# Robot vacuum mop with laser scanner

**Who it is for**
- Households with hard floors and short carpet that want the floor cleaned daily without doing it themselves.
- We sell it under our brand, mostly online; a contract maker builds it.

**What it must do**
- Vacuum and wet-mop in one pass, right up to skirting boards.
- Reach 6,000 Pa of suction.
- Hold at least 500 ml of dust and 200 ml of water.
- Run 1.8 hours at its rated 40 W.
- Travel at 0.25 m/s or more and cross 20 mm thresholds.
- Stay off stairs. Notice a push of 5 N from ahead or on either flank, and notice when furniture presses on its top.
- Let the owner empty it, refill it and clear hair from the suction mouth without tools.

**Limits**
- Rigid body at most 390 mm across and 110 mm high; soft bristles may reach further.
- At most 3.6 kg with an empty tank.
- At most 70 dB(A) at full suction.
- Battery pack certified to IEC 62133-2.
- Indoor use, with grit, hair and damp.

**What it must fit**
- Our existing dock: two sprung contacts 84 mm apart, 53 mm behind the robot's nose, rising to 15 mm above the floor. They supply 20 V, 1 A.
- The dock's infrared beacon, 50 mm above the floor.

**Volume and cost**
- 300,000 a year.
- Factory cost at most €95, for a shelf price of €299.

**The maker**
- A contract moulder of household appliances.
- It doesn't machine production pieces.
- Assembly is by hand on a line, with no step that needs measuring or adjusting.

---

## What 110 mm of height leaves

The dust, the water, the battery and the scanner all compete for height. The scanner needs a clear view, so it stands above the deck, and with its guard it takes about 40 mm. Over the dust box, whose door ends at 75 mm, it would reach 115 mm and shut the box in. So it sits 51 mm ahead of centre, above the roller's frame, where the chassis roof is only 55 mm high. The deck then lies at 78 mm and the guard's top at 96.8 mm.

The dust box fills the middle between the wheel housings and lifts out under a hinged lid. Its inside section is about 34 cm² over a length of 20.8 cm, or 700 ml. Filter, hinge trough, grip and draft take about 110 ml of that.

Water could share that box, but a mop needs a flat carrier under the rear anyway. I make the carrier hollow: 175 cm² × 1.39 cm gives 243 ml to the rim, and wet and dry dirt stay apart.

The battery could go at the rear. Its 400 g would move 221 mm back, which shifts the centre of mass of a 3.21 kg robot by 28 mm, away from the caster and onto the mop. It stays in front, at 88 mm ahead. Eight 18650 cells make a pack of 135 × 38 × 38 mm, and 14.4 V × 5.2 Ah is 75 Wh.

## Getting over a 20 mm sill

The bottom cover's rim is a 30 degree ramp that starts just above 20 mm, and the bumper's foot is at 21.2 mm. Skids under the cover and a ramp on the tank lead the sill on towards the rear.

The wheels are 70 mm across. If a wheel carries half the weight, 15.7 N, a square 20 mm edge acts at a lever of √(35² − 15²) = 31.6 mm and asks 0.50 N·m. A 4 W brushed motor through 56:1 gives 0.22 N·m rated and 0.7 peak. On carpet, with a drag of a fifth of the weight, each wheel needs 0.11 N·m. At 4,600 rpm the robot makes 0.30 m/s. Torque is there; grip on a square edge must be tried. To start up it, the tyre needs a friction of 31.6 / 15 = 2.1, about twice what rubber gives, unless the tread's blocks hook onto the edge.

At 0.7 N·m the last mesh carries 40 N. With a form factor of 0.3 that is about 31 MPa in the acetal pinion, roughly half its yield. The ball bearing sits inside the hub, 4.5 mm from the tyre's middle, so the nylon axle hardly bends.

Each gear case is also the swing arm and lets its wheel drop 28 mm. An extension spring, estimated at 15 N, pulls 37 mm above the pivot while the wheel stands 60 mm behind it: 15 × 37 / 60 = 9 N at the tyre. That is below the wheel's normal load, so the arm rests on its upper stop and the body keeps its height.

## A roller that follows the floor

A fixed roller would lose contact on hard floor or dig into carpet. This one hangs in a frame pivoted 46 mm ahead of it, free to drop 2.9 mm and rise 5.8 mm, and its own weight keeps it on the floor. A soft silicone bellows leads from it to the chassis port, where the dust box seals. A 12 W motor through 6.6:1 turns it at 1,200 rpm with 0.07 N·m rated; 5 N on the vanes at a friction of 0.6 would ask 0.06 N·m.

The guard pulls off its four hooks by hand. The roller then tilts off its square dog for cleaning.

## Reaching the skirting

One side brush sits at the front right. Its bristles sweep a radius of 75 mm and pass the rim by up to 46 mm at that corner. Along a wall on the right they reach 106 + 75 = 181 mm from the middle, 5 mm past the flank; with 63 mm they would end about 6 mm short of it. A 1.5 W motor through 31:1 gives 196 rpm and 0.04 N·m rated. Three tufts dragging 0.1 N each at 67 mm need 0.020 N·m.

The pad's round outline ends about 16 mm inside the flank. On the right, the side that follows walls, a soft edge of the same felt therefore stands 16 + 5 = 21 mm further out. Beyond the tank only its own weight holds it on the floor.

## Air and noise

A bought brushless blower turns its 52 mm wheel at 36,000 rpm. The tip runs at 98 m/s, so 6,000 Pa is about half of ρu², which is reasonable for such a wheel. It stands on three silicone grommets behind the filter. The exhaust passes a foam lining and 678 holes of 1.7 mm. All the holes run parallel, so that one mould slide draws them.

## Feeling what it touches

The bumper floats on the three tongues of a strip screwed to its foot. It slides back 4 mm and swings 0.6 degrees each way about its nose, which moves a flank by 1.7 mm. Two microswitches tell the sides apart. The scanner's guard is a second bumper: it tips 1.2 degrees onto a switch when furniture presses on it. Four infrared sensors look for stairs; the front pair sits 143 mm ahead of the axle.

## Wetting the pad without a wet joint

A water pump in the body would need a leak-tight coupling each time the tank is clipped on. Instead a small pump presses air into the tank, and water leaves through two slit valves onto the pad. Only air crosses the joint.

## What €95 decides

The wheels, roller and side brush use brushed motors, since brushless ones would each need a three-phase driver. The wheel and side brush gearboxes share three gears, so each of those moulds serves 900,000 pieces a year. The side brush runs in a bronze bush instead of a ball bearing. The mop has no lifting gear.

Most structural pieces are injection-moulded ABS. Gears are acetal running against nylon, the caster fork is glass-filled nylon, and tyres and vanes are TPU moulded over their cores. Foam seals are die cut, and the charging pads are stamped brass. Nothing needs machining here: the caster's stem and the wheel arms' pivots are headed from wire and their grooves rolled, and straight pins, bearings, motors, scanner, blower, pump and battery are bought.

## Wiring and putting together

The main board lies flat across the front, partly above the battery, with 14 plugs on its upper face. The rear harness runs over the wheel housings and past the dust box's well.

Gearboxes, wheel modules and the tank are built first. Sensors, bellows and blower go into the chassis, then the wheel modules, brush frame, board and scanner. The upper shell, bumper, battery and bottom cover close the body. Roller, side brush, dust box, lid and tank come last. Moulded seats and stops place the modules, and a stop on the press sets the motor pinions' depth, so nothing is adjusted.

The battery is reached from below, after taking off the tank and side brush and undoing eight screws. A wheel module goes in from above, so replacing one means removing the bottom cover, the bumper and the upper shell. I accept that for a module that is built on the bench.

## Check against the brief

**Size and mass:** met, at 350.8 mm across the bumper's foot, 356 mm with the pad's soft edge, 96.8 mm high and 3.21 kg.

**Dust and water:** met by calculation, at about 590 ml, and about 235 ml after baffles and the filler's scoop.

**Running time:** not shown. A new pack's nominal 75 / 40 = 1.87 h leaves only 4 %, which the cells' tolerance and cut-off can use up, and which will go as they age. The pack needs cells of more capacity, proved by a timed discharge at 40 W. At full suction blower and roller alone draw about 53 W, and the time falls below 1.5 h.

**Speed:** met at the pack's nominal 14.4 V, with 0.30 m/s; near empty, at 12 V, about 0.25 m/s is left, with nothing in hand for load. If a run at 12 V falls short, the wheel motors need a faster winding. **Suction:** missed as it stands; the blower is rated at 6,000 Pa, and leaks take some of it. Filter and ducts take next to nothing, since suction is rated with the mouth shut, when hardly any air flows. Before release a stronger blower must make 6,000 Pa plus what the leaks take, which has to be measured first; it will cost noise and running time at full suction. The model that follows still has the 6,000 Pa blower.

**Thresholds:** to be tested; the ramps and the peak torque are sized for 20 mm, but friction alone won't lift the wheels over a square edge. If the treads don't hook onto it, they need deeper blocks. **Stairs:** to be tested; no sensor looks behind the axle, so the controller lets the robot reverse only over floor that it has just crossed. **Touch:** the bumper is estimated to trip at 3 N; this and the top guard are to be tested. Behind the axle the flanks are rigid and feel nothing, so a push there is missed. A question for the buyer: is it enough to feel ahead of the axle, where a round body meets things as it drives forward, or must the rear get a bumper too?

**Skirting boards:** to be tested. Bristles and pad both pass the right flank by 5 mm, so they touch the skirting if the robot keeps within 5 mm of it, which must be tried. So must wiping with the pad's free edge, which a sill can fold back, and which stands up to 18 mm outside the round body when the robot turns beside a wall. Stairs and docking must be tried too, as the tufts sweep under both right sensors and the right charging pad. **Vacuuming and mopping in one pass:** met on hard floor, where the roller runs ahead of the pad. On carpet the pad drags, so the owner unclips the tank first. A home with both thus can't be cleaned in one unattended run; the buyer has yet to say whether that will do or the mop must get lifting gear.

**Care without tools:** met for dust box, tank, pad and roller. The side brush is held by one screw.

**Dock:** met in its dimensions; charging past the tufts is to be tested. The pads lie 84 mm apart, 53 mm behind the nose and 11 mm above the floor, and the window spans heights of 43 to 63 mm. Charging takes up to 16.8 V × 1 A = 16.8 W of the dock's 20 W; whether the rest covers the charger's losses and the board is still to be worked out, and if not, the charging current must be set lower. The right pad's middle is √(64² + 21.5²) = 67.5 mm from the side brush's axis, within the tufts' 75 mm, so a tuft can come to lie on the dock's contact. If no 20 V arrives, the robot backs off, turns the brush a little and docks again.

**Noise, and life in hair, grit and damp:** to be tested. **IEC 62133-2:** rests on the pack supplier's certificate, still to be obtained.

**Cost:** not costed; parts, moulds and assembly must be priced against the €95 before release. The brushed motors, shared gears, bronze bush and fixed mop serve it.

design.py (build123d, millimetres) builds the pieces and their assembly, and ends with product, the parts list, where each made piece names the folder of its shop programs. Its other words: bodies: what moves as one, the first standing still; joins: how the copies of a body hold; joints: a tree, each at 0 in the pose drawn; stops: copies that meet at the end of a range; couples: gears, screws, belts and cables; rolls: how it runs on the floor; springs: their two ends; cables: drawn only; order: each copy with the way it comes from, and how far; show: about six seconds of the product at work; along: threaded on before the wire is fixed; bends: pressed aside as the other moves; limbs: a latch, tab or flap that bends as part of its piece; yearly: how many are made in a year; spec: the ratings, loads, sizes and flows of such a product; drives: what moves each axis; tools: tool points with their payload. Part 1 of 4:

FILE: design.py
"""Robot vacuum mop, 350 mm: +y is forward, +x its right side, z up from the floor."""

from functools import cache
from itertools import product as pairs
from math import acos, atan2, cos, degrees, dist, hypot, pi, radians, sin, tan

from build123d import *


SIDES = (1, -1)  # right, left
WALL, THIN, RIB = 2.0, 1.8, 1.6
DRAFT, SKIN_DRAFT = 0.6, 1.0
PILOT, CLEAR, BOSS = 2.3, 3.2, 6.2  # for thread-forming screws of 2.9
SMALL_PILOT, SMALL_CLEAR, SMALL_BOSS = 1.75, 2.4, 4.6  # for thread-forming screws of 2.2
GATE_FLAT = 0.5  # room for what is left of a gate
SWITCH_PILOT, SWITCH_HOLES, SWITCH_T = 1.4, 6.5, 5.8  # subminiature microswitch: a peg and a screw of 1.8
PIN, PIN_SEAT, PIN_SLIP, PIN_BORE = 2.5, 2.46, 2.56, 2.7  # ISO 2338 pins: pressed, slipped, running
BEARING_SEAT, BEARING_JOURNAL, BEARING_WIDTH = 15.94, 8.04, 5  # ball bearing 688
HEX, HEX_SOCKET = 6.6, 6.75  # across the flats of the output shafts

# Skin
HEIGHT, TOP = 96.8, 78
BODY_R, FLARE_R, COVER_R = 174.7, 175.4, 163
BAND_R, BEAD_R, BLEND_Z, FLARE_Z, FLARE_END_Y = 168, 170.5, 69, 28.5, 2
COVER_Z = 75.7
DECK, DECK_UNDER = 75.4, 73.4
LEDGE_R, LEDGE, LEDGE_UNDER = 156.5, 73.6, 71.6  # the step that the bumper's flange rides on
SEAM_Y, SEAM_END_Y, SEAM_X, SEAM_END_X, SEAM_GAP = 50.5, 38.3, 112, 130, 0.6
SEAM_BEVEL = (1.3, 40)  # under the lid's front edge: width, angle
TURRET_Y, CAP, CAP_Z, SILL_Z, COLLAR, RECESS = 51, 40, 87, 78.5, 44.6, 47.7
TURRET_POSTS, TURRET_HOLE = (30, 150, 270), (29.5, 10)
# The turret's guard is a bumper too: it tips back on two springs, onto a switch
TURRET_PIVOT, TURRET_PIVOT_X, TURRET_TIP, TURRET_STOP = (86, 71.4), 61.3, 1.2, 64.8
TURRET_SPRING_AT, TURRET_SPRING = (56, 29), (6, 0.4, 18.4)
TURRET_SWITCH_AT, TURRET_SWITCH_Z, TURRET_SWITCH_SCREW = (-44, 17), 67, 7
TURRET_SWITCH_PRESS = 0.25  # the guard rests on the switch's soft stem, and closes it before its stop
BUTTON_Y, BUTTON, KEY_X = 124.3, (46, 16.6), 12
WINDOW, WINDOW_Z, WINDOW_BEVEL = (52, 21), 53, 1.1
VENT_D, VENT_PITCH, VENT_ROWS, VENT_COLUMNS, VENT_Z = 1.7, 3.5, 10, 69, 29.5
VENT_STEP = degrees(VENT_PITCH / BODY_R)
GAP_X, GAP_Y, BUMPER_END_Y = 165.8, -5.5, -3.5
BUMPER_TRAVEL, BUMPER_FOOT, BUMPER_BOSS, BUMPER_FLANGE = 4, 21.2, 30.2, 73.8
BUMPER_SCREWS, BUMPER_SCREW_R = (6, 30, 54, 75, 105, 126, 150, 174), 170.6
# The bumper floats: it slides back, and swings about the tongue at its nose so that either flank gives way
BUMPER_PIVOT_Y, BUMPER_SWING, STRIP_R, STRIP_TOP = 162, 0.6, (167.6, 173.6), 23.4
TONGUE, NOSE_TONGUE_Y, FLANK_TONGUE, TONGUE_ROOF = 8, 160.5, (158, 10), 23.8
HINGE_X, HINGE_Y, HINGE_Z, HINGE_WIDTH, LID_OPEN = 85, 62, 73.5, 16, 100
NECK_R, NECK_T, LID_ENTRY = 15.1, 4.2, 50  # the hinges' lugs pass the deck with the lid half open
PANEL_HOOKS, PANEL_CATCH = ((122, 80, -1), (104, 70, -1), (42, 141, 1)), 66.5  # x, y, the way the barb points
TOOL_AT, TOOL, TOOL_FLOOR = (-62, -110), (70, 14, 3.6), 71.4  # the cleaning tool in its tray

# Chassis
PLATE_UNDER, PLATE = 21, 23
NOSE_R, NOSE_Y = 165.5, -4  # the inner wall is set back by the bumper's travel
ROOF_UNDER, ROOF, DOME_X, DOME_FRONT = 53, 55, 97, 66
SLOPE_FOOT, SLOPE_HEAD, PORT_AT, PORT = (-37, PLATE), (-2, ROOF), 30, (76, 14)
SLOPE = degrees(atan2(SLOPE_HEAD[1] - SLOPE_FOOT[1], SLOPE_HEAD[0] - SLOPE_FOOT[0]))
BAY = (-88, 61, 68, 108)
BATTERY, BATTERY_AT = (135, 38, 38), (-7.5, 88)  # eight 18650 cells
BELLY, BELLY_KNEE, BELLY_R, BELLY_RIM = 10, 149, 166.5, 20.8
SHELL_JOINT, BELLY_JOINT = 60, 14.4
SHELL_SCREWS = ((100, 76.5), (161, -27), (148, -64), (118, -110), (60, -153))
BELLY_SCREWS = ((80, -41), (104, 20), (122, 68), (66, 124))
SPRING_X, SPRING_Z, SPRING_Y, BUMPER_SPRING_D, BUMPER_SPRING_WIRE, BUMPER_SPRING_LENGTH = 29, 27.2, 149, 6.2, 0.5, 20
CLIFFS, CLIFF = ((153.5, 34, 44), (151.5, 70.5, 35)), (18, 8, 13)  # radius, angle, top of its tower
SWITCH_RIB = CLIFFS[0][1] - 1  # the angle at which the bumper presses the right switch's lever
CLIFF_Z, CLIFF_EAR, CLIFF_SOCKET, RECEIVER_Y, RECEIVER_EAR = 15.3, 10.9, -2.3, 159.3, (16, -1.4)
CONTACT_X, CONTACT_Y, CONTACT_Z, CONTACT, CONTACT_T = 42, 122, 11.1, 17, 0.5
CONTACT_LEG = [(CONTACT / 2, 3), (2.4, 3), (2.4, 18), (1.6, 19.5)]  # half width, height; it ends as a 4.8 x 0.5 quick-connect tab
BOARD_Z, BOARD_T, BOARD_R, BOARD_X, BOARD_Y = 60, 1.6, 157, (-104, 54), 93
BOARD_SCREWS = ((-52, 106.5), (36, 106.5), (-80, 124), (-13, 143), (13, 143))
BATTERY_WAY, ROLLER_WAY, EXHAUST_WAY = (-81.5, 79), (46, 50), (112.4, -101.6)  # ways for the leads; each passes its plug
RADIO_AT, ANTENNA_AT = (-20, 106), (-47, 75)
PLUGS = {  # x, y, turn
    "battery": (-83, BOARD_Y, 0), "left wheel": (-47, BOARD_Y, 0), "scanner": (14, BOARD_Y, 0), "roller": (48, BOARD_Y, 0),
    "blower": (BOARD_X[0], 103, -90), "right wheel": (BOARD_X[1], 114, 90), "side brush": (42, 123.5, 90), "pump": (42, 132, 90),
    "right sensors": (49.5, 131, 90), "left sensors": (-59, 133, 0), "speaker": (-71, 127, 0), "dock receiver": (0, 147.5, 0), "charge": (26, 145, 0),
    "presence": (-66, 98, 0),
}
SCANNER_EARS, SCANNER_SEAT, SCANNER_MOTOR_X, BELT_Z, BELT_R, PULLEY_R = 29, 64, -50, 71, 28, 5
KEY_HEIGHT, KEY_GAP = 5, 0.25  # C&K PTS645 tact switch, stroke 0.25
MAGNET, BOX_MAGNET, BOX_SENSOR, TANK_MAGNET, HALL = (10, 5, 2), (-80, -0.2), (-80, 11.5), (-125, -65), (14, 7)
CASTER_Y, CASTER_TRAIL, CASTER_R, CASTER_WIDTH, CASTER_PIN_END, CASTER_THRUST, CASTER_TOP = 134, 7, 11, 14, 9.2, 30, 42
CASTER_FINGER, CASTER_SLIT, CASTER_ROOT = 1.4, 1.1, 18.5  # spring fingers that keep the roller's pin: thickness, room, level of the root
# Headed pins: shank, length, head across and high, and place, diameter and width of the groove for a DIN 6799 clip
STEM, PIVOT_PIN = (5, 21, 7.6, 1.4, 18.6, 4, 0.75), (4, 28.8, 6.2, 1.2, 27.15, 3.2, 0.65)
SPEAKER_AT, SPEAKER_TURN, SPEAKER = (-92, -126), -36, (34, 11, 26)
PUMP_AT, PUMP_D, TANK_PORT = (96, -122), 17, (119, -93)
EXHAUST_WALL = ((108.9, -96.4), SHELL_SCREWS[3], (125.2, -116.7))  # from the dust box's well to the skirt
SILENCER, SILENCER_Z = (3, 84, 40), 25  # thickness, angle, height

# Gears: module, teeth, profile shift
MOTOR_PINION = (0.5, 12, 0.3)
FIRST_WHEEL, FIRST_PINION = (0.5, 48, -0.3), (0.6, 12, 0.3)
SECOND_WHEEL, SECOND_PINION = (0.6, 46, -0.3), (0.8, 12, 0.3)
AXLE_WHEEL, SIDE_WHEEL = (0.8, 44, -0.3), (0.8, 24, -0.3)
ROLLER_PINION, IDLER_WHEEL, IDLER_PINION, ROLLER_WHEEL = (0.6, 17, 0), (0.6, 48, 0), (0.6, 18, 0), (0.6, 42, 0)
BACKLASH = 0.18  # of the module
FIRST_STEP, FIRST_LENGTH, SECOND_STEP, SECOND_LENGTH, IDLER_STEP, IDLER_LENGTH = 4.4, 8, 6.4, 10.2, 5.4, 9.5


def polar(radius, angle, about=(0, 0)):
    return about[0] + radius * cos(radians(angle)), about[1] + radius * sin(radians(angle))


def turned(point, angle, about):
    return polar(dist(point, about), degrees(atan2(point[1] - about[1], point[0] - about[0])) + angle, about)


def both(points):
    return [(s * p[0], *p[1:]) for p in points for s in SIDES]


def gear_train(output, stages):
    """Centre and angle of each shaft, from the output back to the motor. A stage: wheel, pinion, direction."""
    centres, angles = [output], [0]
    for (module, wheel, _), (_, pinion, _), way in stages:
        centres.append(polar(module * (wheel + pinion) / 2, way, centres[-1]))
        angles.append(way + 180 + 180 / pinion - (angles[-1] - way) * wheel / pinion)
    return centres, angles


# Wheel modules, in (y, z) with their levels along x
WHEEL_R, WHEEL_X, WHEEL_WIDTH, RIM_R, TREADS = 35, 111, 18, 30.5, 20
WHEEL_STAGES = ((AXLE_WHEEL, SECOND_PINION, -5), (SECOND_WHEEL, FIRST_PINION, 45), (FIRST_WHEEL, MOTOR_PINION, 5))
WHEEL_SHAFTS, WHEEL_ANGLES = gear_train((0, WHEEL_R), WHEEL_STAGES)
PIVOT, PIVOT_D, PIVOT_END, ARM_SWING = (60, 31), 4, 151.5, 27
WHEEL_BEARING_X, CASE_DEEP, CASE_FLOOR, CASE_RIM = 122, 131.6, 138, 147
CASE_SCREWS = ((17.5, 53.5), (44, 27), (-23, 38))
HORN_EYE, EYE, EYE_R, STOP_PEG, STOP_PAD = (58, 68), 1.7, 2.2, (63, 67), 58  # the spring's hooks pass through the eyes
STOP_RIB, STOP_RIB_FEET = 2.4, ((57.5, 58.5), (64, 49))
WHEEL_SPRING_X, WHEEL_SPRING_Y, WHEEL_SPRING_D, WHEEL_SPRING_WIRE, WHEEL_SPRING_LENGTH = 137.8, -34, 6.8, 0.8, 92
HOUSING, HOUSING_ROOF, HOOD = (107, 153.5, -39, 70), 62.5, 71.2
SPRING_SLOT, SLOT_FLOOR = 8, 61.2  # in the housing's roof
HOOD_X, HOOD_CEILING = WHEEL_SPRING_X - SPRING_SLOT / 2, 71.6  # the hood over the tyre reaches to the slot
HOUSING_SCREWS = ((119, -42.6), (142, -42.6), (113, 73.2), (139, 73.2))
DROP_SWITCH, DROP_PEG, MOTOR_BAY = (125, 38.2, HOUSING_ROOF + RIB), (63.5, 69), 43.7

# Roller module, in (y, z) with its levels along x
ROLLER, ROLLER_R, ROLLER_X, VANES, VANE_TWIST = (12, 19), 19, (-74.3, 82), 6, 28
ROLLER_STAGES = ((ROLLER_WHEEL, IDLER_PINION, 26), (IDLER_WHEEL, ROLLER_PINION, 14))
ROLLER_SHAFTS, ROLLER_ANGLES = gear_train(ROLLER, ROLLER_STAGES)
FRAME_PIVOT, FRAME_DROP, FRAME_LIFT, TRUNNION_D, TRUNNION_X = (58, 23.1), -3.6, 7.2, 4, 103
FRAME_PEG, FRAME_PEG_X = (27.6, 15.4), 100.5  # two pegs end the drop, 2.9 under the floor
GUARD_SKID, GUARD_LIP = 1, 6.6  # the frame's weight bends vanes and lip, until the guard's skids touch
FRAME_X, FRAME_Y, FRAME_Z, TROUGH_END = (-80.5, 96), (-25, 45), 12, 84.5
DRIVE_FLOOR, DRIVE_RIM = 82.1, 92.6
DRIVE_SCREWS, DRIVE_MOUNTS = ((-3, 28.5), (42, 13.5), (40, 44)), ((-18, 15), (8, 43.5))
GUARD_HOOKS, GUARD_CATCH, GUARD_FLOOR, MOUTH = ((52, 37.5, 1), (52, -17.5, -1)), 17, 2.8, (-76, 82, -4.5, 26)
CLAMP_SCREW, CLAMP_PEG, DOG, DOG_X, IDLER_PIN_X = (103, 66), -3.9, 5.4, 68, 76.7

SIDE_BRUSH, SIDE_ARMS, SIDE_TURN, SIDE_REACH = (106, 100.5), 3, 101, 75  # the tufts pass the right flank by 5
SIDE_STAGES = ((SIDE_WHEEL, SECOND_PINION, 185), (SECOND_WHEEL, FIRST_PINION, 108), (FIRST_WHEEL, MOTOR_PINION, 155))
SIDE_SHAFTS, SIDE_ANGLES = gear_train(SIDE_BRUSH, SIDE_STAGES)
SIDE_FLOOR, SIDE_RIM, SIDE_SCREWS = 24.6, 40, ((107, 86), (73, 103), (102.5, 114.5))
SIDE_JOURNAL = 7.8  # nylon in the bronze bush of 8, with room to swell

# Dust box and air path
BOX, BOX_FLOOR, BOX_RIM, BOX_SEAL = (-106, 106, -91, 4.5), 28, 73.2, 2
WELL_X = 107.8  # the side walls of the box's well
DOOR_AXIS, DOOR_OPEN, HANDLE_Y, DOOR_HINGE_X, DOOR_KNUCKLE = (-16.5, 71.2), 99, -11.8, 78, 6.2
DOOR_LEDGE, CHANNEL_Z, GUSSET_X, FLAP, FLAP_ROOT = -22.8, 65.8, 46, (82, 22, 0.8), 10
GRIP, GRIP_FLOOR, GRIP_SILL, BOX_CATCH, BOX_CATCH_SWING = 17.2, 60, 66.5, 12, 5.5
GASKET, GASKET_GAP = 1.5, 1  # foam, squeezed by a third
FILTER, FILTER_Z, FILTER_Y = (148, 35), 47, -91.2
DUCT_Y, DUCT_X, DUCT_TOP, DUCT_SCREWS = -95.3, 78, 44, ((69, -107), (44, -147))
BLOWER_Y, BLOWER_Z, BLOWER_EARS, BLOWER_EAR_R, BLOWER_SEAT = -133, 47.5, (-35, 145, 215), 38.5, 55
GROMMET_HOLE, GROMMET_FLANGE = 5, 1.2

# Water tank. The pump presses air in through one valve, and water drips onto the pad through two
TANK_R, TANK_Y, TANK_FLOOR, TANK_RIM, TANK_TOP, WATER_Y = 174.2, -48, 3, 18.7, 20.5, -87
RAIL_X, RAIL_END, RAIL_LIP, RAIL_PLAY, RAIL_FLARE = 60, -80, 18.3, (0.25, 0.8), 3  # the right rail locates the tank
TANK_RAMP, TANK_RAMP_X, TANK_SKID = (TANK_Y + 10.5, 8.4), 156, (163, 8)  # the ramp's tip; the skid's inner radius and half angle
HOOK_TAPE, HOOK_SEAT = (80, 16, 0.8), 0.5
MOP_EDGE = ((150, -66), 14), ((174, -66), 6.5)  # the pad's soft edge passes the right flank by 5
HOOK_TAPES = ((0, -61, 0), (105, -61, 0), (-105, -61, 0), (72, -132, 29), (-72, -132, -29))  # x, y, turn
FILLER, PLUG_TAB, DRIPS = (-70, -122), 20, ((50, -125), (-50, -105))
VALVE_HOLE, VALVE_FLANGE = 6, (8, 0.6)
LATCH_Z, LATCH_HEIGHT, LATCH_FINGER, LATCH_KEY = 11.5, 11, 6, (-21.6, 23)  # the key: angle, length
LATCH_X, LATCH_CATCH, LATCH_PINS, LATCH_SWING = 162, -42.5, ((145, -82.5), (139, -82.5)), 2.4


# ---------------------------------------------------------------- sketches and features


def poly(points, radius=0):
    face = Face(Wire.make_polygon([(*p, 0) for p in points]))
    face = face if face.normal_at().Z > 0 else Face(Wire.make_polygon([(*p, 0) for p in points[::-1]]))
    return face.fillet_2d(radius, face.vertices()) if radius else face


def rect(x0, x1, y0, y1, radius=0):
    return poly([(x0, y0), (x1, y0), (x1, y1), (x0, y1)], radius)


def pad(width, depth, at=(0, 0), radius=0, turn=0):
    return Location((*at, 0), turn) * rect(-width / 2, width / 2, -depth / 2, depth / 2, radius)


def disc(diameter, at=(0, 0)):
    return Face(Wire.make_circle(diameter / 2, Plane((*at, 0))))


def discs(diameter, points):
    return [disc(diameter, p[:2]) for p in points]


def hexagon(flats):
    return poly([polar(flats / 2 / cos(pi / 6), 60 * k) for k in range(6)])


def path(*steps):
    """A closed outline. A step is a point, or (point on the arc, end of the arc)."""
    edges, here = [], steps[0]
    for step in (*steps[1:], steps[0]):
        curved = isinstance(step[0], tuple)
        end = step[1] if curved else step
        if dist(here, end) > 1e-6:
            edges.append(Edge.make_three_point_arc(here, *step) if curved else Edge.make_line(here, end))
        here = end
    face = Face(Wire(edges))
    return face if face.normal_at().Z > 0 else -face


def hull(circles, inset=0):
    """The outline of a band stretched round circles (centre, radius)."""
    circles, spans = [(c, r - inset) for c, r in circles], []
    for (a, ra), (b, rb) in pairs(circles, circles):
        if dist(a, b) > abs(ra - rb):
            out = degrees(atan2(b[1] - a[1], b[0] - a[0]) - acos((ra - rb) / dist(a, b))) % 360
            reach = [c[0] * cos(radians(out)) + c[1] * sin(radians(out)) + r for c, r in ((a, ra), *circles)]
            if max(reach) < reach[0] + 1e-6:
                spans.append((out, a, ra, b, rb))
    spans.sort()
    steps = [polar(spans[0][2], spans[0][0], spans[0][1])]
    for (out, _, _, b, rb), (on, *_) in zip(spans, spans[1:] + spans[:1]):
        steps += [polar(rb, out, b), (polar(rb, out + (on - out) % 360 / 2, b), polar(rb, on, b))]
    return path(*steps)


def stadium(length, width, at=(0, 0)):
    return hull([((at[0] + s * (length - width) / 2, at[1]), width / 2) for s in SIDES])


def sector(r0, r1, start, end, about=(0, 0)):
    middle = (start + end) / 2
    outer, inner = [[polar(r, a, about) for a in (start, middle, end)] for r in (r1, r0)]
    return path(outer[0], tuple(outer[1:]), inner[2], (inner[1], inner[0]))


def squircle(half):
    """The turret's rounded square: four long arcs and four corner arcs."""
    corner, steps = 6.2, []
    radius, far = half - 7, 17.4
    join = degrees(atan2(corner, far + corner))
    for a in (0, 90, 180, 270):
        centre, back = polar(corner * 2**0.5, a + 45, (0, TURRET_Y)), polar(corner * 2**0.5, a - 45, (0, TURRET_Y))
        steps += [] if steps else [polar(radius, a - join, back)]
        steps += [(polar(half, a, (0, TURRET_Y)), polar(radius, a + join, centre))]
        steps += [(polar(radius, a + 45, centre), polar(radius, a + 90 - join, centre))]
    return path(*steps)


def teeth(module, count, shift):
    """Involute teeth, pressure angle 20 degrees."""
    pitch, alpha = module * count / 2, radians(20)
    base, tip, root = pitch * cos(alpha), pitch + module * (1 + shift), pitch - module * (1.25 - shift)
    thick = module * (pi / 2 + 2 * shift * tan(alpha) - BACKLASH / 2)
    radii = [max(base, root) + (tip - max(base, root)) * f for f in ((0, 0.1, 0.3, 0.65, 1) if count < 30 else (0, 0.45, 1))]
    halves = [degrees(thick / 2 / pitch + tan(alpha) - alpha - tan(acos(base / r)) + acos(base / r)) for r in radii]
    steps = [polar(root, -halves[0])]
    for k in range(count):
        up, down = [[polar(r, 360 * k / count + s * h) for r, h in zip(radii, halves)][::-s] for s in (-1, 1)]
        for flank in (up, down):
            steps += [flank[0], *zip(flank[1::2], flank[2::2])]
        steps += [polar(root, 360 * k / count + halves[0]), polar(root, 360 * (k + 1) / count - halves[0])]
    return path(*steps)


def prisms(outlines, z0, z1, draft=DRAFT):
    """Outlines drawn from level z0 to z1, narrowing by the draft. Steps of 3 mm and less go without."""
    solids = []
    for outline in outlines if isinstance(outlines, list) else [outlines]:
        for face in outline.faces():
            solid = Solid.extrude(Pos(0, 0, z0) * face, (0, 0, z1 - z0))
            if draft and (abs(z1 - z0) > 3.01 or draft != DRAFT):
                sides = [f for f in solid.faces() if abs(f.normal_at().Z) < 0.01]
                solid = solid.draft(sides, Plane((0, 0, z0), z_dir=(0, 0, z1 - z0)), draft)
            solids.append(solid)
    return solids


def rise(outlines, z0, z1, draft=DRAFT):
    add(prisms(outlines, z0, z1, draft))


def sink(outlines, z0, z1, draft=DRAFT):
    add(prisms(outlines, z0, z1, draft), mode=Mode.SUBTRACT)


def holes(diameter, points, z0, z1):
    sink(discs(diameter, points), z0, z1, 0)


def along_x(outline, x0, x1, draft=0):
    """An outline in (y, z), drawn along x."""
    return Plane.YZ * prisms(outline, x0, x1, draft)[0]


def along_y(outline, y0, y1, draft=0):
    """An outline in (x, z), drawn along y."""
    return Plane.XZ * prisms(outline, -y0, -y1, draft)[0]


def lathe(*steps, at=(0, 0)):
    """A profile in (radius, z), revolved; its seam lies at the rear."""
    return Location((*at, 0), -90) * Solid.revolve(Plane.XZ * path(*steps), 360, Axis.Z)


def flare(*levels):
    """A ruled body through (outline, z)."""
    return Solid.make_loft([Pos(0, 0, z) * outline.outer_wire() for outline, z in levels], ruled=True)


def common(shape, *others):
    for other in others:
        shape = shape.intersect(other)
        shape = Compound(shape) if isinstance(shape, list) else shape
    return shape


def bearing_seat(centre, mouth, way):
    """A lead-in, then the seat that grips the outer ring, which stops on a shoulder."""
    sink(disc(BEARING_SEAT + 0.15, centre), mouth, mouth + way * 2.1, 2)
    holes(BEARING_SEAT, [centre], mouth, mouth + way * BEARING_WIDTH)


def screw_posts(points, under, z0, z1, depth=8.5):
    """Posts with a pilot hole; tall ones are cored out from the level under them."""
    rise(discs(BOSS + (z1 - z0) / 50, points), z0, z1)
    holes(PILOT, points, z1, z1 - depth)
    if z1 - depth - under > 4:
        sink(discs(3 + (z1 - z0) / 50, points), under, z1 - depth - 1.5)


def screw_wells(points, face, seat, way):
    """Sunk seats for screw heads in a 2 mm wall: from its face to the level that the well stands on."""
    rise(discs(9.8, points), face + way * WALL, seat)
    sink(discs(6.6 + abs(seat - face) / 100, points), face, seat - way * THIN)
    holes(CLEAR, points, seat - way * THIN, seat)


def switch_seat(pegs, screws, level):
    """On a roof: pegs that locate microswitches, and bosses under it for their screws."""
    rise(discs(1.9, pegs), level, level + 3)
    rise(discs(3.8, screws), level - 1, level - 6)
    holes(SWITCH_PILOT, screws, level, level - 4.9)


def on_slope(along, above):
    """A point (y, z) by its place on the chassis' ramp over the roller."""
    return polar(above, SLOPE + 90, polar(along, SLOPE, SLOPE_FOOT))


def under_ramp(above, level, front=120):
    """All that lies under the ramp, shifted by `above`, and under a level."""
    foot = on_slope(-30, above)
    knee = (foot[0] + (level - foot[1]) / tan(radians(SLOPE)), level)
    return along_x(poly([foot, knee, (front, level), (front, foot[1])]), -120, 120)


def port_plan(above, wider):
    """The suction port seen from above, where it crosses the ramp's parallel at that height."""
    return pad(PORT[0] + wider, (PORT[1] + wider) * cos(radians(SLOPE)), (0, on_slope(PORT_AT, above)[0]), 3)


# ---------------------------------------------------------------- skin


def lean(z):
    """How far the outer wall has drawn in at height z."""
    return (z - PLATE_UNDER) * tan(radians(SKIN_DRAFT))


def rim_profile():
    """The wall's blend into the bead, and the low band, that run round the top."""
    r = BODY_R - lean(BLEND_Z)
    return (r, BLEND_Z), ((r - 0.35, TOP - 5), (r - 1.2, TOP - 1.2)), ((r - 1.72, TOP - 0.34), (r - 2.67, TOP)), (BEAD_R, TOP), (BAND_R, DECK)


def rear_half(inset, front):
    y = GAP_Y - inset * 1.4
    right = [(GAP_X, front), (GAP_X, y)][not inset :] + [(GAP_X + 20, y - 20), (GAP_X + 20, -190)]
    return poly(right + [(-x, y) for x, y in right[::-1]])


def guard_plate(play=0):
    right = [(47 + play, 6 - play), (69 + play, 27), (69 + play, 76), (40, 99 + play)]
    return poly(right + [(-x, y) for x, y in right[::-1]], 4)


def vent_pins(diameter=VENT_D, reach=4.5):
    """The exhaust holes; one slide draws them all, so they run along the robot."""
    pins = []
    for column, row in pairs(range(VENT_COLUMNS), range(VENT_ROWS)):
        if min(column, VENT_COLUMNS - 1 - column) + min(row, VENT_ROWS - 1 - row) < 2:
            continue
        angle, z = 270 + (column - VENT_COLUMNS // 2) * VENT_STEP, VENT_Z + row * VENT_PITCH
        x, y = polar(BODY_R - lean(z), angle)
        pins.append(Solid.make_cylinder(diameter / 2, reach + 2, Plane((x, y + reach, z), z_dir=(0, -1, 0))))
    return pins


def shell_room():
    inner = BODY_R - WALL
    bead = (inner - lean(DECK_UNDER), DECK_UNDER), (BEAD_R + 0.4, COVER_Z), (BAND_R + 0.9, DECK_UNDER)
    return lathe((0, PLATE_UNDER), (inner, PLATE_UNDER), *bead, (0, DECK_UNDER))


def hinge_lug(opened=0):
    """Where a hinge's stop lugs lie about its pivot; with the lid open they bear under the deck."""
    return polar(NECK_R, 188 + LID_OPEN - opened)


def deck_pockets():
    """Seats for the lid's hinges and the tray for the cleaning tool."""
    seats = prisms([pad(HINGE_WIDTH + 8.6, 4.3, p) for p in both([(HINGE_X, HINGE_Y)])], DECK, HINGE_Z - 2.1)
    return seats + prisms(pad(TOOL[0] + 0.6, TOOL[1] + 0.6, TOOL_AT, 3), DECK, TOOL_FLOOR)


def exhaust_walls(*corners, thick):
    return mirrored_ribs([(*a, *b) for a, b in zip(corners, corners[1:])], thick)


def make_upper_shell(vents=True):
    with BuildPart() as part:
        skirt = lathe((0, PLATE_UNDER), (BODY_R, PLATE_UNDER), *rim_profile(), (0, DECK))
        add(common(skirt, *prisms(rear_half(0, GAP_Y), PLATE_UNDER, TOP + 1)))
        add(common(shell_room(), *prisms(rear_half(WALL, 5), PLATE_UNDER, TOP)), mode=Mode.SUBTRACT)
        # Front half of the deck, stepped down for the bumper's flange
        front = rect(-180, 180, GAP_Y - 2.5, 180)
        rise(disc(2 * LEDGE_R) & front, DECK_UNDER, DECK)
        rise((disc(2 * NOSE_R - 0.6, (0, NOSE_Y)) - disc(2 * LEDGE_R - 2 * WALL)) & front, LEDGE_UNDER, LEDGE)
        # Finger scoop under the lid's rear edge
        rise(sector(155, BAND_R + 0.85, 261, 279), DECK_UNDER, DECK_UNDER - 1.6)
        sink(sector(157, BAND_R - 0.6, 262, 278), DECK, DECK - 1.8)
        # Tray for the button and seats for the lid's hinges
        rise(rect(-28, 28, BUTTON_Y - 12, BUTTON_Y + 26, 2), DECK_UNDER, DECK_UNDER - 1.4)
        sink(rect(-26, 26, BUTTON_Y - 10, BUTTON_Y + 24, 2), DECK, DECK - 1.6)
        rise(discs(2, both([(KEY_X, BUTTON_Y + 21)])), DECK - 1.6, DECK - 0.3)
        rise(discs(2, both([(KEY_X, BUTTON_Y + 21)])), DECK - 0.3, COVER_Z - 0.1, 25)
        for x, y in both([(HINGE_X, HINGE_Y)]):
            rise(pad(HINGE_WIDTH + 12, 8, (x, y)) + [pad(1.4, 26, (x + s * (HINGE_WIDTH / 2 + 4.6), y - 15)) for s in SIDES], DECK_UNDER, HINGE_Z - 3.7)
        rise(pad(TOOL[0] + 4, TOOL[1] + 4, TOOL_AT, 4.5), DECK_UNDER, TOOL_FLOOR - THIN)
        add(deck_pockets(), mode=Mode.SUBTRACT)
        # Ribs under the deck
        ribs = [rect(114, 156, y, y + 1.4) for y in (-48, -54)] + [rect(30, 106, -125.4, -124), rect(30, 78, -143.4, -142)]
        rise(ribs + [Rot(0, 180, 0) * -rib for rib in ribs], DECK_UNDER, DECK_UNDER - 3)
        # Upper part of the exhaust chamber's walls
        rise(exhaust_walls(polar(2.6, -55, EXHAUST_WALL[0]), EXHAUST_WALL[1], polar(1.6, -43, EXHAUST_WALL[2]), thick=1.4), DECK_UNDER, SHELL_JOINT + 0.3)
        # Posts that keep pump and speaker in their cradles
        rise(disc(3.4, PUMP_AT), DECK_UNDER, PLATE + 36.3)
        rise(disc(3.6, polar(11, SPEAKER_TURN, SPEAKER_AT)), DECK_UNDER, PLATE + SPEAKER[2] + 0.3)
        # Catches for the front panel and bosses for the chassis screws
        rise([pad(12, 1.8, (x, y + way * 1.7)) for x, y, way in both(PANEL_HOOKS)], DECK_UNDER, PANEL_CATCH)
        rise(discs(BOSS, both(SHELL_SCREWS)), DECK_UNDER, SHELL_JOINT)
        sink(discs(PILOT + 0.1, both(SHELL_SCREWS)), SHELL_JOINT, DECK_UNDER, 0.5)
        openings = [rect(BOX[0] - 1, BOX[1] + 1, DUCT_Y - 1.4, BOX[3] + 1, 3) + guard_plate(0.3) + pad(90, 6, (0, 6))]
        entry = HINGE_Y + hinge_lug(LID_ENTRY)[0]
        openings += [pad(HINGE_WIDTH + 0.6, 36, (x, HINGE_Y - 13)) + pad(HINGE_WIDTH + 6.8, 4.8, (x, entry)) for x in (HINGE_X, -HINGE_X)]
        openings += [pad(9, 2.4, (x, y - way * 0.4)) for x, y, way in both(PANEL_HOOKS)]
        openings += [rect(-24, 24, BUTTON_Y - 9, BUTTON_Y + 18, 2)]
        openings += [pad(8, 9, (x, y - BUMPER_TRAVEL / 2 - 0.8)) for x, y in both([polar(165, SWITCH_RIB)])]
        sink(openings, DECK_UNDER - 4, TOP, 0)
        if vents:
            add(vent_pins(), mode=Mode.SUBTRACT)
    return part.part


def seam_half(way, shift):
    right = [(SEAM_X + shift / 3, SEAM_Y + shift), (SEAM_END_X + shift / 3, SEAM_END_Y + shift), (180, SEAM_END_Y + shift)]
    return poly(right + [(180, way * 180), (-180, way * 180)] + [(-x, y) for x, y in right[::-1]], 14)


def cover_plate(way):
    """The top disc ahead of (1) or behind (-1) the stepped seam, with the turret's chamfered recess."""
    outline = disc(2 * COVER_R) & seam_half(way, way * SEAM_GAP / 2)
    rise(outline, COVER_Z, TOP - 0.3)
    rise(outline, TOP - 0.3, TOP, 45)
    sink(squircle(COLLAR + 0.6), COVER_Z, TOP)
    sink(squircle(RECESS), TOP, COVER_Z + 0.7, 60)


def panel_hook(x, y, way):
    """An arm under the front panel, and its barb: a 30 degree lead-in, and a 60 degree back that can be prised off."""
    barb = poly([(y, PANEL_CATCH + 0.45), (y + way * 1.4, PANEL_CATCH - 0.4), (y + way * 1.4, PANEL_CATCH - 0.7),
                 (y + way * 0.4, PANEL_CATCH - 2.4), (y, PANEL_CATCH - 2.4)])
    return [*prisms(pad(8, 1.5, (x, y)), COVER_Z, PANEL_CATCH - 2.4), along_x(barb, x - 3.5, x + 3.5)]


def make_front_panel():
    with BuildPart() as part:
        cover_plate(1)
        sink(stadium(BUTTON[0] + 0.6, BUTTON[1] + 0.6, (0, BUTTON_Y)), COVER_Z, TOP)
        sink(stadium(BUTTON[0] + 3, BUTTON[1] + 3, (0, BUTTON_Y)), TOP, TOP - 1, 48)
        # Feet and hooks
        rise(discs(5, both([(128, 58), (110, 92), (80, 88), (76, 122), (36, 132), (56, 138)])), COVER_Z, DECK)
        add([solid for hook in both(PANEL_HOOKS) for solid in panel_hook(*hook)])
    return part.part


def seam_bevel():
    """Relieves the lid's lower edge, which swings past the front panel."""
    width, angle = SEAM_BEVEL
    return prisms(seam_half(1, -SEAM_GAP / 2 - width), COVER_Z, TOP - 0.3, angle)[0]


def make_lid():
    with BuildPart() as part:
        cover_plate(-1)
        add(seam_bevel(), mode=Mode.SUBTRACT)
        # Feet, and nests that locate the hinges for welding
        rise(discs(5, both([(135, -20), (116, -98), (36, -146)])), COVER_Z, DECK)
        feet = both([(HINGE_X, HINGE_Y - 26)])
        rise([pad(HINGE_WIDTH + 3, 12, (x, y - 0.5)) - pad(HINGE_WIDTH + 0.2, 12, (x, y + 1.9)) for x, y in feet], COVER_Z, DECK + 0.05)
    return part.part


def make_lid_hinge():
    """Swan neck about its pivot; x is the robot's y and y its z."""
    top, lug, inner = COVER_Z - HINGE_Z, hinge_lug(), NECK_R - NECK_T / 2
    with BuildPart() as part:
        neck = sector(inner, inner + NECK_T, 173, degrees(atan2(lug[1], lug[0])) % 360) + rect(-30, -inner - 0.2, top - 2.2, top)
        neck += hull([((0, 0), 2.05), (lug, NECK_T / 2 + 0.1)])
        for way in SIDES:
            rise(neck, 0, way * HINGE_WIDTH / 2)
            rise(disc(3.9), way * HINGE_WIDTH / 2, way * (HINGE_WIDTH / 2 + 4))
            rise(disc(4, lug), way * HINGE_WIDTH / 2, way * (HINGE_WIDTH / 2 + 3))
    return part.part


def make_cleaning_tool():
    """A comb for the filter at one end, a hook for hair at the other."""
    length, width, height = TOOL
    with BuildPart() as part:
        rise(pad(length, width, radius=3), 0, height)
        sink(pad(length - 30, width - 3.2, radius=2), height, RIB)
        sink([pad(20, 1.1, (length / 2, 2.4 * k)) for k in (-1.5, -0.5, 0.5, 1.5)], 0, height)
        sink(hull([((5 - length / 2, 0), 1.4), ((12 - length / 2, width / 2 + 1), 2.6)]), 0, height)
    return part.part


def make_turret_guard():
    with BuildPart() as part:
        rise(guard_plate(), DECK_UNDER, DECK)
        rise(squircle(COLLAR), DECK, DECK + 1.2)
        rise(squircle(COLLAR), DECK + 1.2, SILL_Z, 51)
        sink(squircle(CAP + 0.4), DECK_UNDER, SILL_Z)
        rise(squircle(CAP), CAP_Z, HEIGHT - 0.5, 7)
        rise(squircle(CAP - 1.2), HEIGHT - 0.5, HEIGHT, 45)
        sink(squircle(CAP - WALL), CAP_Z, HEIGHT - WALL, 7)
        # Three waisted posts carry the cap
        shade = prisms(squircle(CAP + 2.15), SILL_Z, CAP_Z, 13.6)[0] - prisms(squircle(CAP + 0.4), SILL_Z, CAP_Z, 14.4)[0]
        stem, middle = rect(-2, 2, SILL_Z - 1, CAP_Z + 1), (SILL_Z + CAP_Z) / 2
        waist = rect(-4.2, 4.2, SILL_Z - 1, CAP_Z + 1) - [rect(s * 1.95, s * 9, SILL_Z - 0.2, CAP_Z + 0.2, 2.4) for s in SIDES]
        feet = common(shade, prisms(disc(120, (0, TURRET_Y)) - squircle(CAP + 0.6), SILL_Z - 1, middle, 0)[0])
        heads = common(shade, prisms(squircle(CAP - 0.2), middle, CAP_Z + 1, 0)[0])
        for outline, ring in ((stem, shade), (waist, feet), (waist, heads)):
            add([common(ring, Location((0, TURRET_Y, 0), a) * along_x(outline, 30, 50)) for a in TURRET_POSTS])
        holes(2.4, both([TURRET_HOLE]), DECK_UNDER, DECK)
        # A rib behind each post takes knocks
        core = flare((squircle(CAP + 1), DECK_UNDER), (squircle(CAP + 1), SILL_Z + 1), (squircle(CAP - 1.1), CAP_Z + 1), (squircle(CAP - 2), HEIGHT - WALL))
        ribs = prisms([pad(9, 3.4, polar(CAP + 0.5, a, (0, TURRET_Y)), turn=a) for a in TURRET_POSTS], HEIGHT - WALL, DECK_UNDER)
        add([common(rib, core) for rib in ribs])
        # Trunnions, tabs that stop under the deck, and spigots that guide the springs and end the stroke
        y, z = TURRET_PIVOT
        rise([guard_plate() & rect(s * 50, s * TURRET_PIVOT_X, y - 2.1, y + 2.1) for s in SIDES], DECK_UNDER, z)
        add([along_x(disc(3.9, TURRET_PIVOT), s * 50, s * (TURRET_PIVOT_X + 2.7)) for s in SIDES])
        rise([pad(9, 8, (s * 58.5, 17), 1, s * 44) for s in SIDES], DECK_UNDER, DECK_UNDER - THIN)
        rise(discs(4.4, both([TURRET_SPRING_AT])), DECK_UNDER, TURRET_STOP + (y - TURRET_SPRING_AT[1] + 2.1) * tan(radians(TURRET_TIP)))
    return part.part


def make_button():
    """A two-way key on spring arms, with a stem down to each switch. Its bar sits on two pegs, shut in under the front panel."""
    with BuildPart() as part:
        rise(stadium(*BUTTON), DECK - 1, TOP - 1.1)
        rise(stadium(*BUTTON), TOP - 1.1, TOP - 0.7, 45)
        sink(stadium(BUTTON[0] - 2.6, BUTTON[1] - 2.6), DECK - 1, TOP - 2.3)
        # Stems, arms and anchor bar
        rise(discs(3, both([(KEY_X, 0)])), TOP - 2.3, BOARD_Z + BOARD_T + KEY_HEIGHT + KEY_GAP)
        rise([rect(s * KEY_X - 1.5, s * KEY_X + 1.5, 7.5, 19) for s in SIDES], DECK - 1, DECK + 0.25)
        rise(rect(-18, 18, 18.5, 23.5, 1), DECK - 1.6, COVER_Z)
        holes(2.15, both([(KEY_X, 21)]), DECK - 2, TOP)
    return part.part


def bumper_room():
    inner = BODY_R - WALL
    bead = (inner - lean(DECK_UNDER), DECK_UNDER), (BEAD_R + 0.4, COVER_Z), (BAND_R + 1.1, BUMPER_FLANGE)
    return lathe((0, BUMPER_FOOT), (inner, BUMPER_FOOT), *bead, (0, BUMPER_FLANGE))


def bumper_plan():
    right = [(150, 20), (171, BUMPER_END_Y), (180, BUMPER_END_Y), (180, 180)]
    return poly(right + [(-x, y) for x, y in right[::-1]])


def bumper_bosses(grow=0):
    return [hull([(polar(BUMPER_SCREW_R, a), 2.2 + grow), (polar(BUMPER_SCREW_R + 2.2, a), 1.2 + grow)]) for a in BUMPER_SCREWS]


def make_bumper():
    foot = (BODY_R - 1, BUMPER_FOOT), (FLARE_R, BUMPER_FOOT), (FLARE_R - 0.06, FLARE_Z - 3), ((FLARE_R - 0.3, FLARE_Z - 1.4), (BODY_R - 0.3, FLARE_Z))
    bosses = [polar(BUMPER_SCREW_R, a) for a in BUMPER_SCREWS]
    seats = both([(SPRING_X, SPRING_Z)])
    with BuildPart() as part:
        add(lathe((161, BUMPER_FOOT), (BODY_R, BUMPER_FOOT), *rim_profile(), (161, DECK)))
        add(common(lathe(*foot, (BODY_R - 1, FLARE_Z)), *prisms(rect(-180, 180, FLARE_END_Y, 180), BUMPER_FOOT, FLARE_Z, 3)))
        add(bumper_room(), mode=Mode.SUBTRACT)
        add(prisms(bumper_plan(), BUMPER_FOOT, TOP + 1), mode=Mode.INTERSECT)
        add(along_y(stadium(*WINDOW, (0, WINDOW_Z)), 160, 180), mode=Mode.SUBTRACT)
        chamfer(max((wire for face in part.faces() for wire in face.inner_wires()), key=lambda wire: wire.center().Y).edges(), WINDOW_BEVEL)
        # Rebate and bosses for the strip, seats for the springs and ribs that press the switches
        sink(sector(165, STRIP_R[1] + 0.15, 0.85, 179.15), BUMPER_FOOT, STRIP_TOP)
        rise(bumper_bosses(), BUMPER_BOSS, STRIP_TOP)
        webs = bumper_bosses(0.2) + [pad(7.4, 3.6, (x, 168.8)) for x, _ in seats]
        under_bead = lathe((160, BUMPER_FLANGE), (172.2, BUMPER_FLANGE), (172.2, TOP), (160, TOP))
        add([common(web, under_bead) for web in prisms(webs, BUMPER_FLANGE, COVER_Z + 0.3)])
        holes(SMALL_PILOT, bosses, STRIP_TOP, STRIP_TOP + 5.4)
        seat = SPRING_Y + BUMPER_SPRING_LENGTH
        add([along_y(disc(7, p), seat, seat + 1.9) for p in seats] + [along_y(disc(4, p), seat, seat - 3.5, 6) for p in seats])
        rise([pad(9.4, 1.8, polar(167.9, a), turn=a) for a in (SWITCH_RIB, 180 - SWITCH_RIB)], BUMPER_FLANGE + 2, CLIFFS[0][2])
        add(lathe((160, DECK), (BAND_R, DECK), (BEAD_R, TOP), (160, TOP)), mode=Mode.SUBTRACT)
    return part.part


def cone(r):
    """A body that leans as the outer wall does."""
    return lathe((0, PLATE_UNDER), (r, PLATE_UNDER), (r - lean(TOP), TOP), (0, TOP))


def make_bumper_window():
    """Infrared window for the dock receiver; its flange lies behind the bumper's wall."""
    with BuildPart() as part:
        add(common(along_y(stadium(WINDOW[0] - 0.2, WINDOW[1] - 0.2, (0, WINDOW_Z)), 160, 180), cone(BODY_R - WINDOW_BEVEL)))
        add(common(along_y(stadium(WINDOW[0] + 5, WINDOW[1] + 5, (0, WINDOW_Z)), 160, 180), cone(BODY_R - WALL)))
        add(cone(BODY_R - WALL - 1.2), mode=Mode.SUBTRACT)
    return part.part


def strip_reliefs():
    """Where the strip passes under the wheel housings."""
    return [sector(STRIP_R[0] - 1, BUMPER_SCREW_R, a - 4.5, a + 4.5) for a in (24, 156)]


def make_bumper_strip():
    """Screwed into the bumper's foot. Its three tongues run in pockets of the chassis, which end the travel."""
    (x, y), half = FLANK_TONGUE, TONGUE / 2
    screws = [polar(BUMPER_SCREW_R, a) for a in BUMPER_SCREWS]
    with BuildPart() as part:
        tongues = [rect(s * x, s * BUMPER_SCREW_R, y - half, y + half) for s in SIDES] + [rect(-half, half, NOSE_TONGUE_Y, BUMPER_SCREW_R, 1)]
        rise(sector(*STRIP_R, 1, 179) - rect(-20, 20, STRIP_R[1] - GATE_FLAT, 180) + tongues, BUMPER_FOOT, STRIP_TOP)
        sink(strip_reliefs(), STRIP_TOP, PLATE - 0.4)
        holes(SMALL_CLEAR, screws, BUMPER_FOOT, STRIP_TOP)
        sink(discs(4, screws), BUMPER_FOOT, BUMPER_FOOT + 0.8, 45)
    return part.part


def make_coil(diameter, wire, length):
    """A coil spring's envelope; its turns and hooks are left to the coiler."""
    with BuildPart() as part:
        rise(disc(diameter) - disc(diameter - 2 * wire), 0, length, 0)
    return part.part


def make_bumper_spring():
    return make_coil(BUMPER_SPRING_D, BUMPER_SPRING_WIRE, BUMPER_SPRING_LENGTH)


def make_turret_spring():
    return make_coil(*TURRET_SPRING)


# ---------------------------------------------------------------- chassis


def cliff_pads(width, depth, radius=0):
    """Outline and tower height of each of the four cliff sensors."""
    return [(pad(width, depth, polar(r, turn), radius, turn + 90), top) for r, a, top in CLIFFS for turn in (a, 180 - a)]

def cliff_notches():
    """Each tower is open on its inner side, over the sensor's socket."""
    return [solid for r, a, top in CLIFFS for turn in (a, 180 - a)
            for solid in prisms(pad(9, 6.6, polar(r + CLIFF_SOCKET - 1.3, turn), turn=turn + 90), top, CLIFF_Z + CLIFF[2])]


def tongue_pockets(wall=0):
    """Room for the tongues of the bumper's strip. At the flanks the front face is the rest, and the others end travel and swing."""
    (x, y), half = FLANK_TONGUE, TONGUE / 2
    inner = x - (BUMPER_PIVOT_Y - y + half + BUMPER_TRAVEL) * tan(radians(BUMPER_SWING)) - wall
    flanks = [rect(s * inner, s * 170, y - half - BUMPER_TRAVEL - wall, y + half + wall) for s in SIDES]
    return flanks + [rect(-half - 0.3 - wall, half + 0.3 + wall, NOSE_TONGUE_Y - BUMPER_TRAVEL - 0.2 - wall, 170)]


def catch_window():
    return rect(-BOX_CATCH / 2 - 0.2, BOX_CATCH / 2 + 0.2, BOX[3] - 1.3, BOX[3] + 0.45)


def nest(size, at, wall=1.2):
    """A low frame that locates a glued part."""
    return pad(size[0] + 0.3 + 2 * wall, size[1] + 0.3 + 2 * wall, at, wall) - pad(size[0] + 0.3, size[1] + 0.3, at)


def mirrored_ribs(spans, thick=RIB):
    """Ribs (x0, y0, x1, y1) on the right, and their twins on the left."""
    return [pad(hypot(x1 - x0, y1 - y0), thick, (s * (x0 + x1) / 2, (y0 + y1) / 2), turn=degrees(atan2(y1 - y0, s * (x1 - x0))))
            for x0, y0, x1, y1 in spans for s in SIDES]


def brush_dome(grow):
    side = DOME_X + grow
    return common(under_ramp(grow - WALL, ROOF_UNDER + grow), *prisms(rect(-side, side, -60, DOME_FRONT + grow, 2), PLATE_UNDER, ROOF + 1))


def rail_windows():
    return [rect(s * RAIL_X, s * (RAIL_X + 4.4), RAIL_END - 0.2, TANK_Y + 0.2) for s in SIDES]


RECEIVER_SCREWS = both([(RECEIVER_EAR[0], RECEIVER_Y + RECEIVER_EAR[1])])
SWITCH_PEGS, SWITCH_SCREWS = [both([polar(s * SWITCH_HOLES / 2, CLIFFS[0][1] + 90, polar(CLIFFS[0][0] + 1.5, CLIFFS[0][1]))]) for s in SIDES]
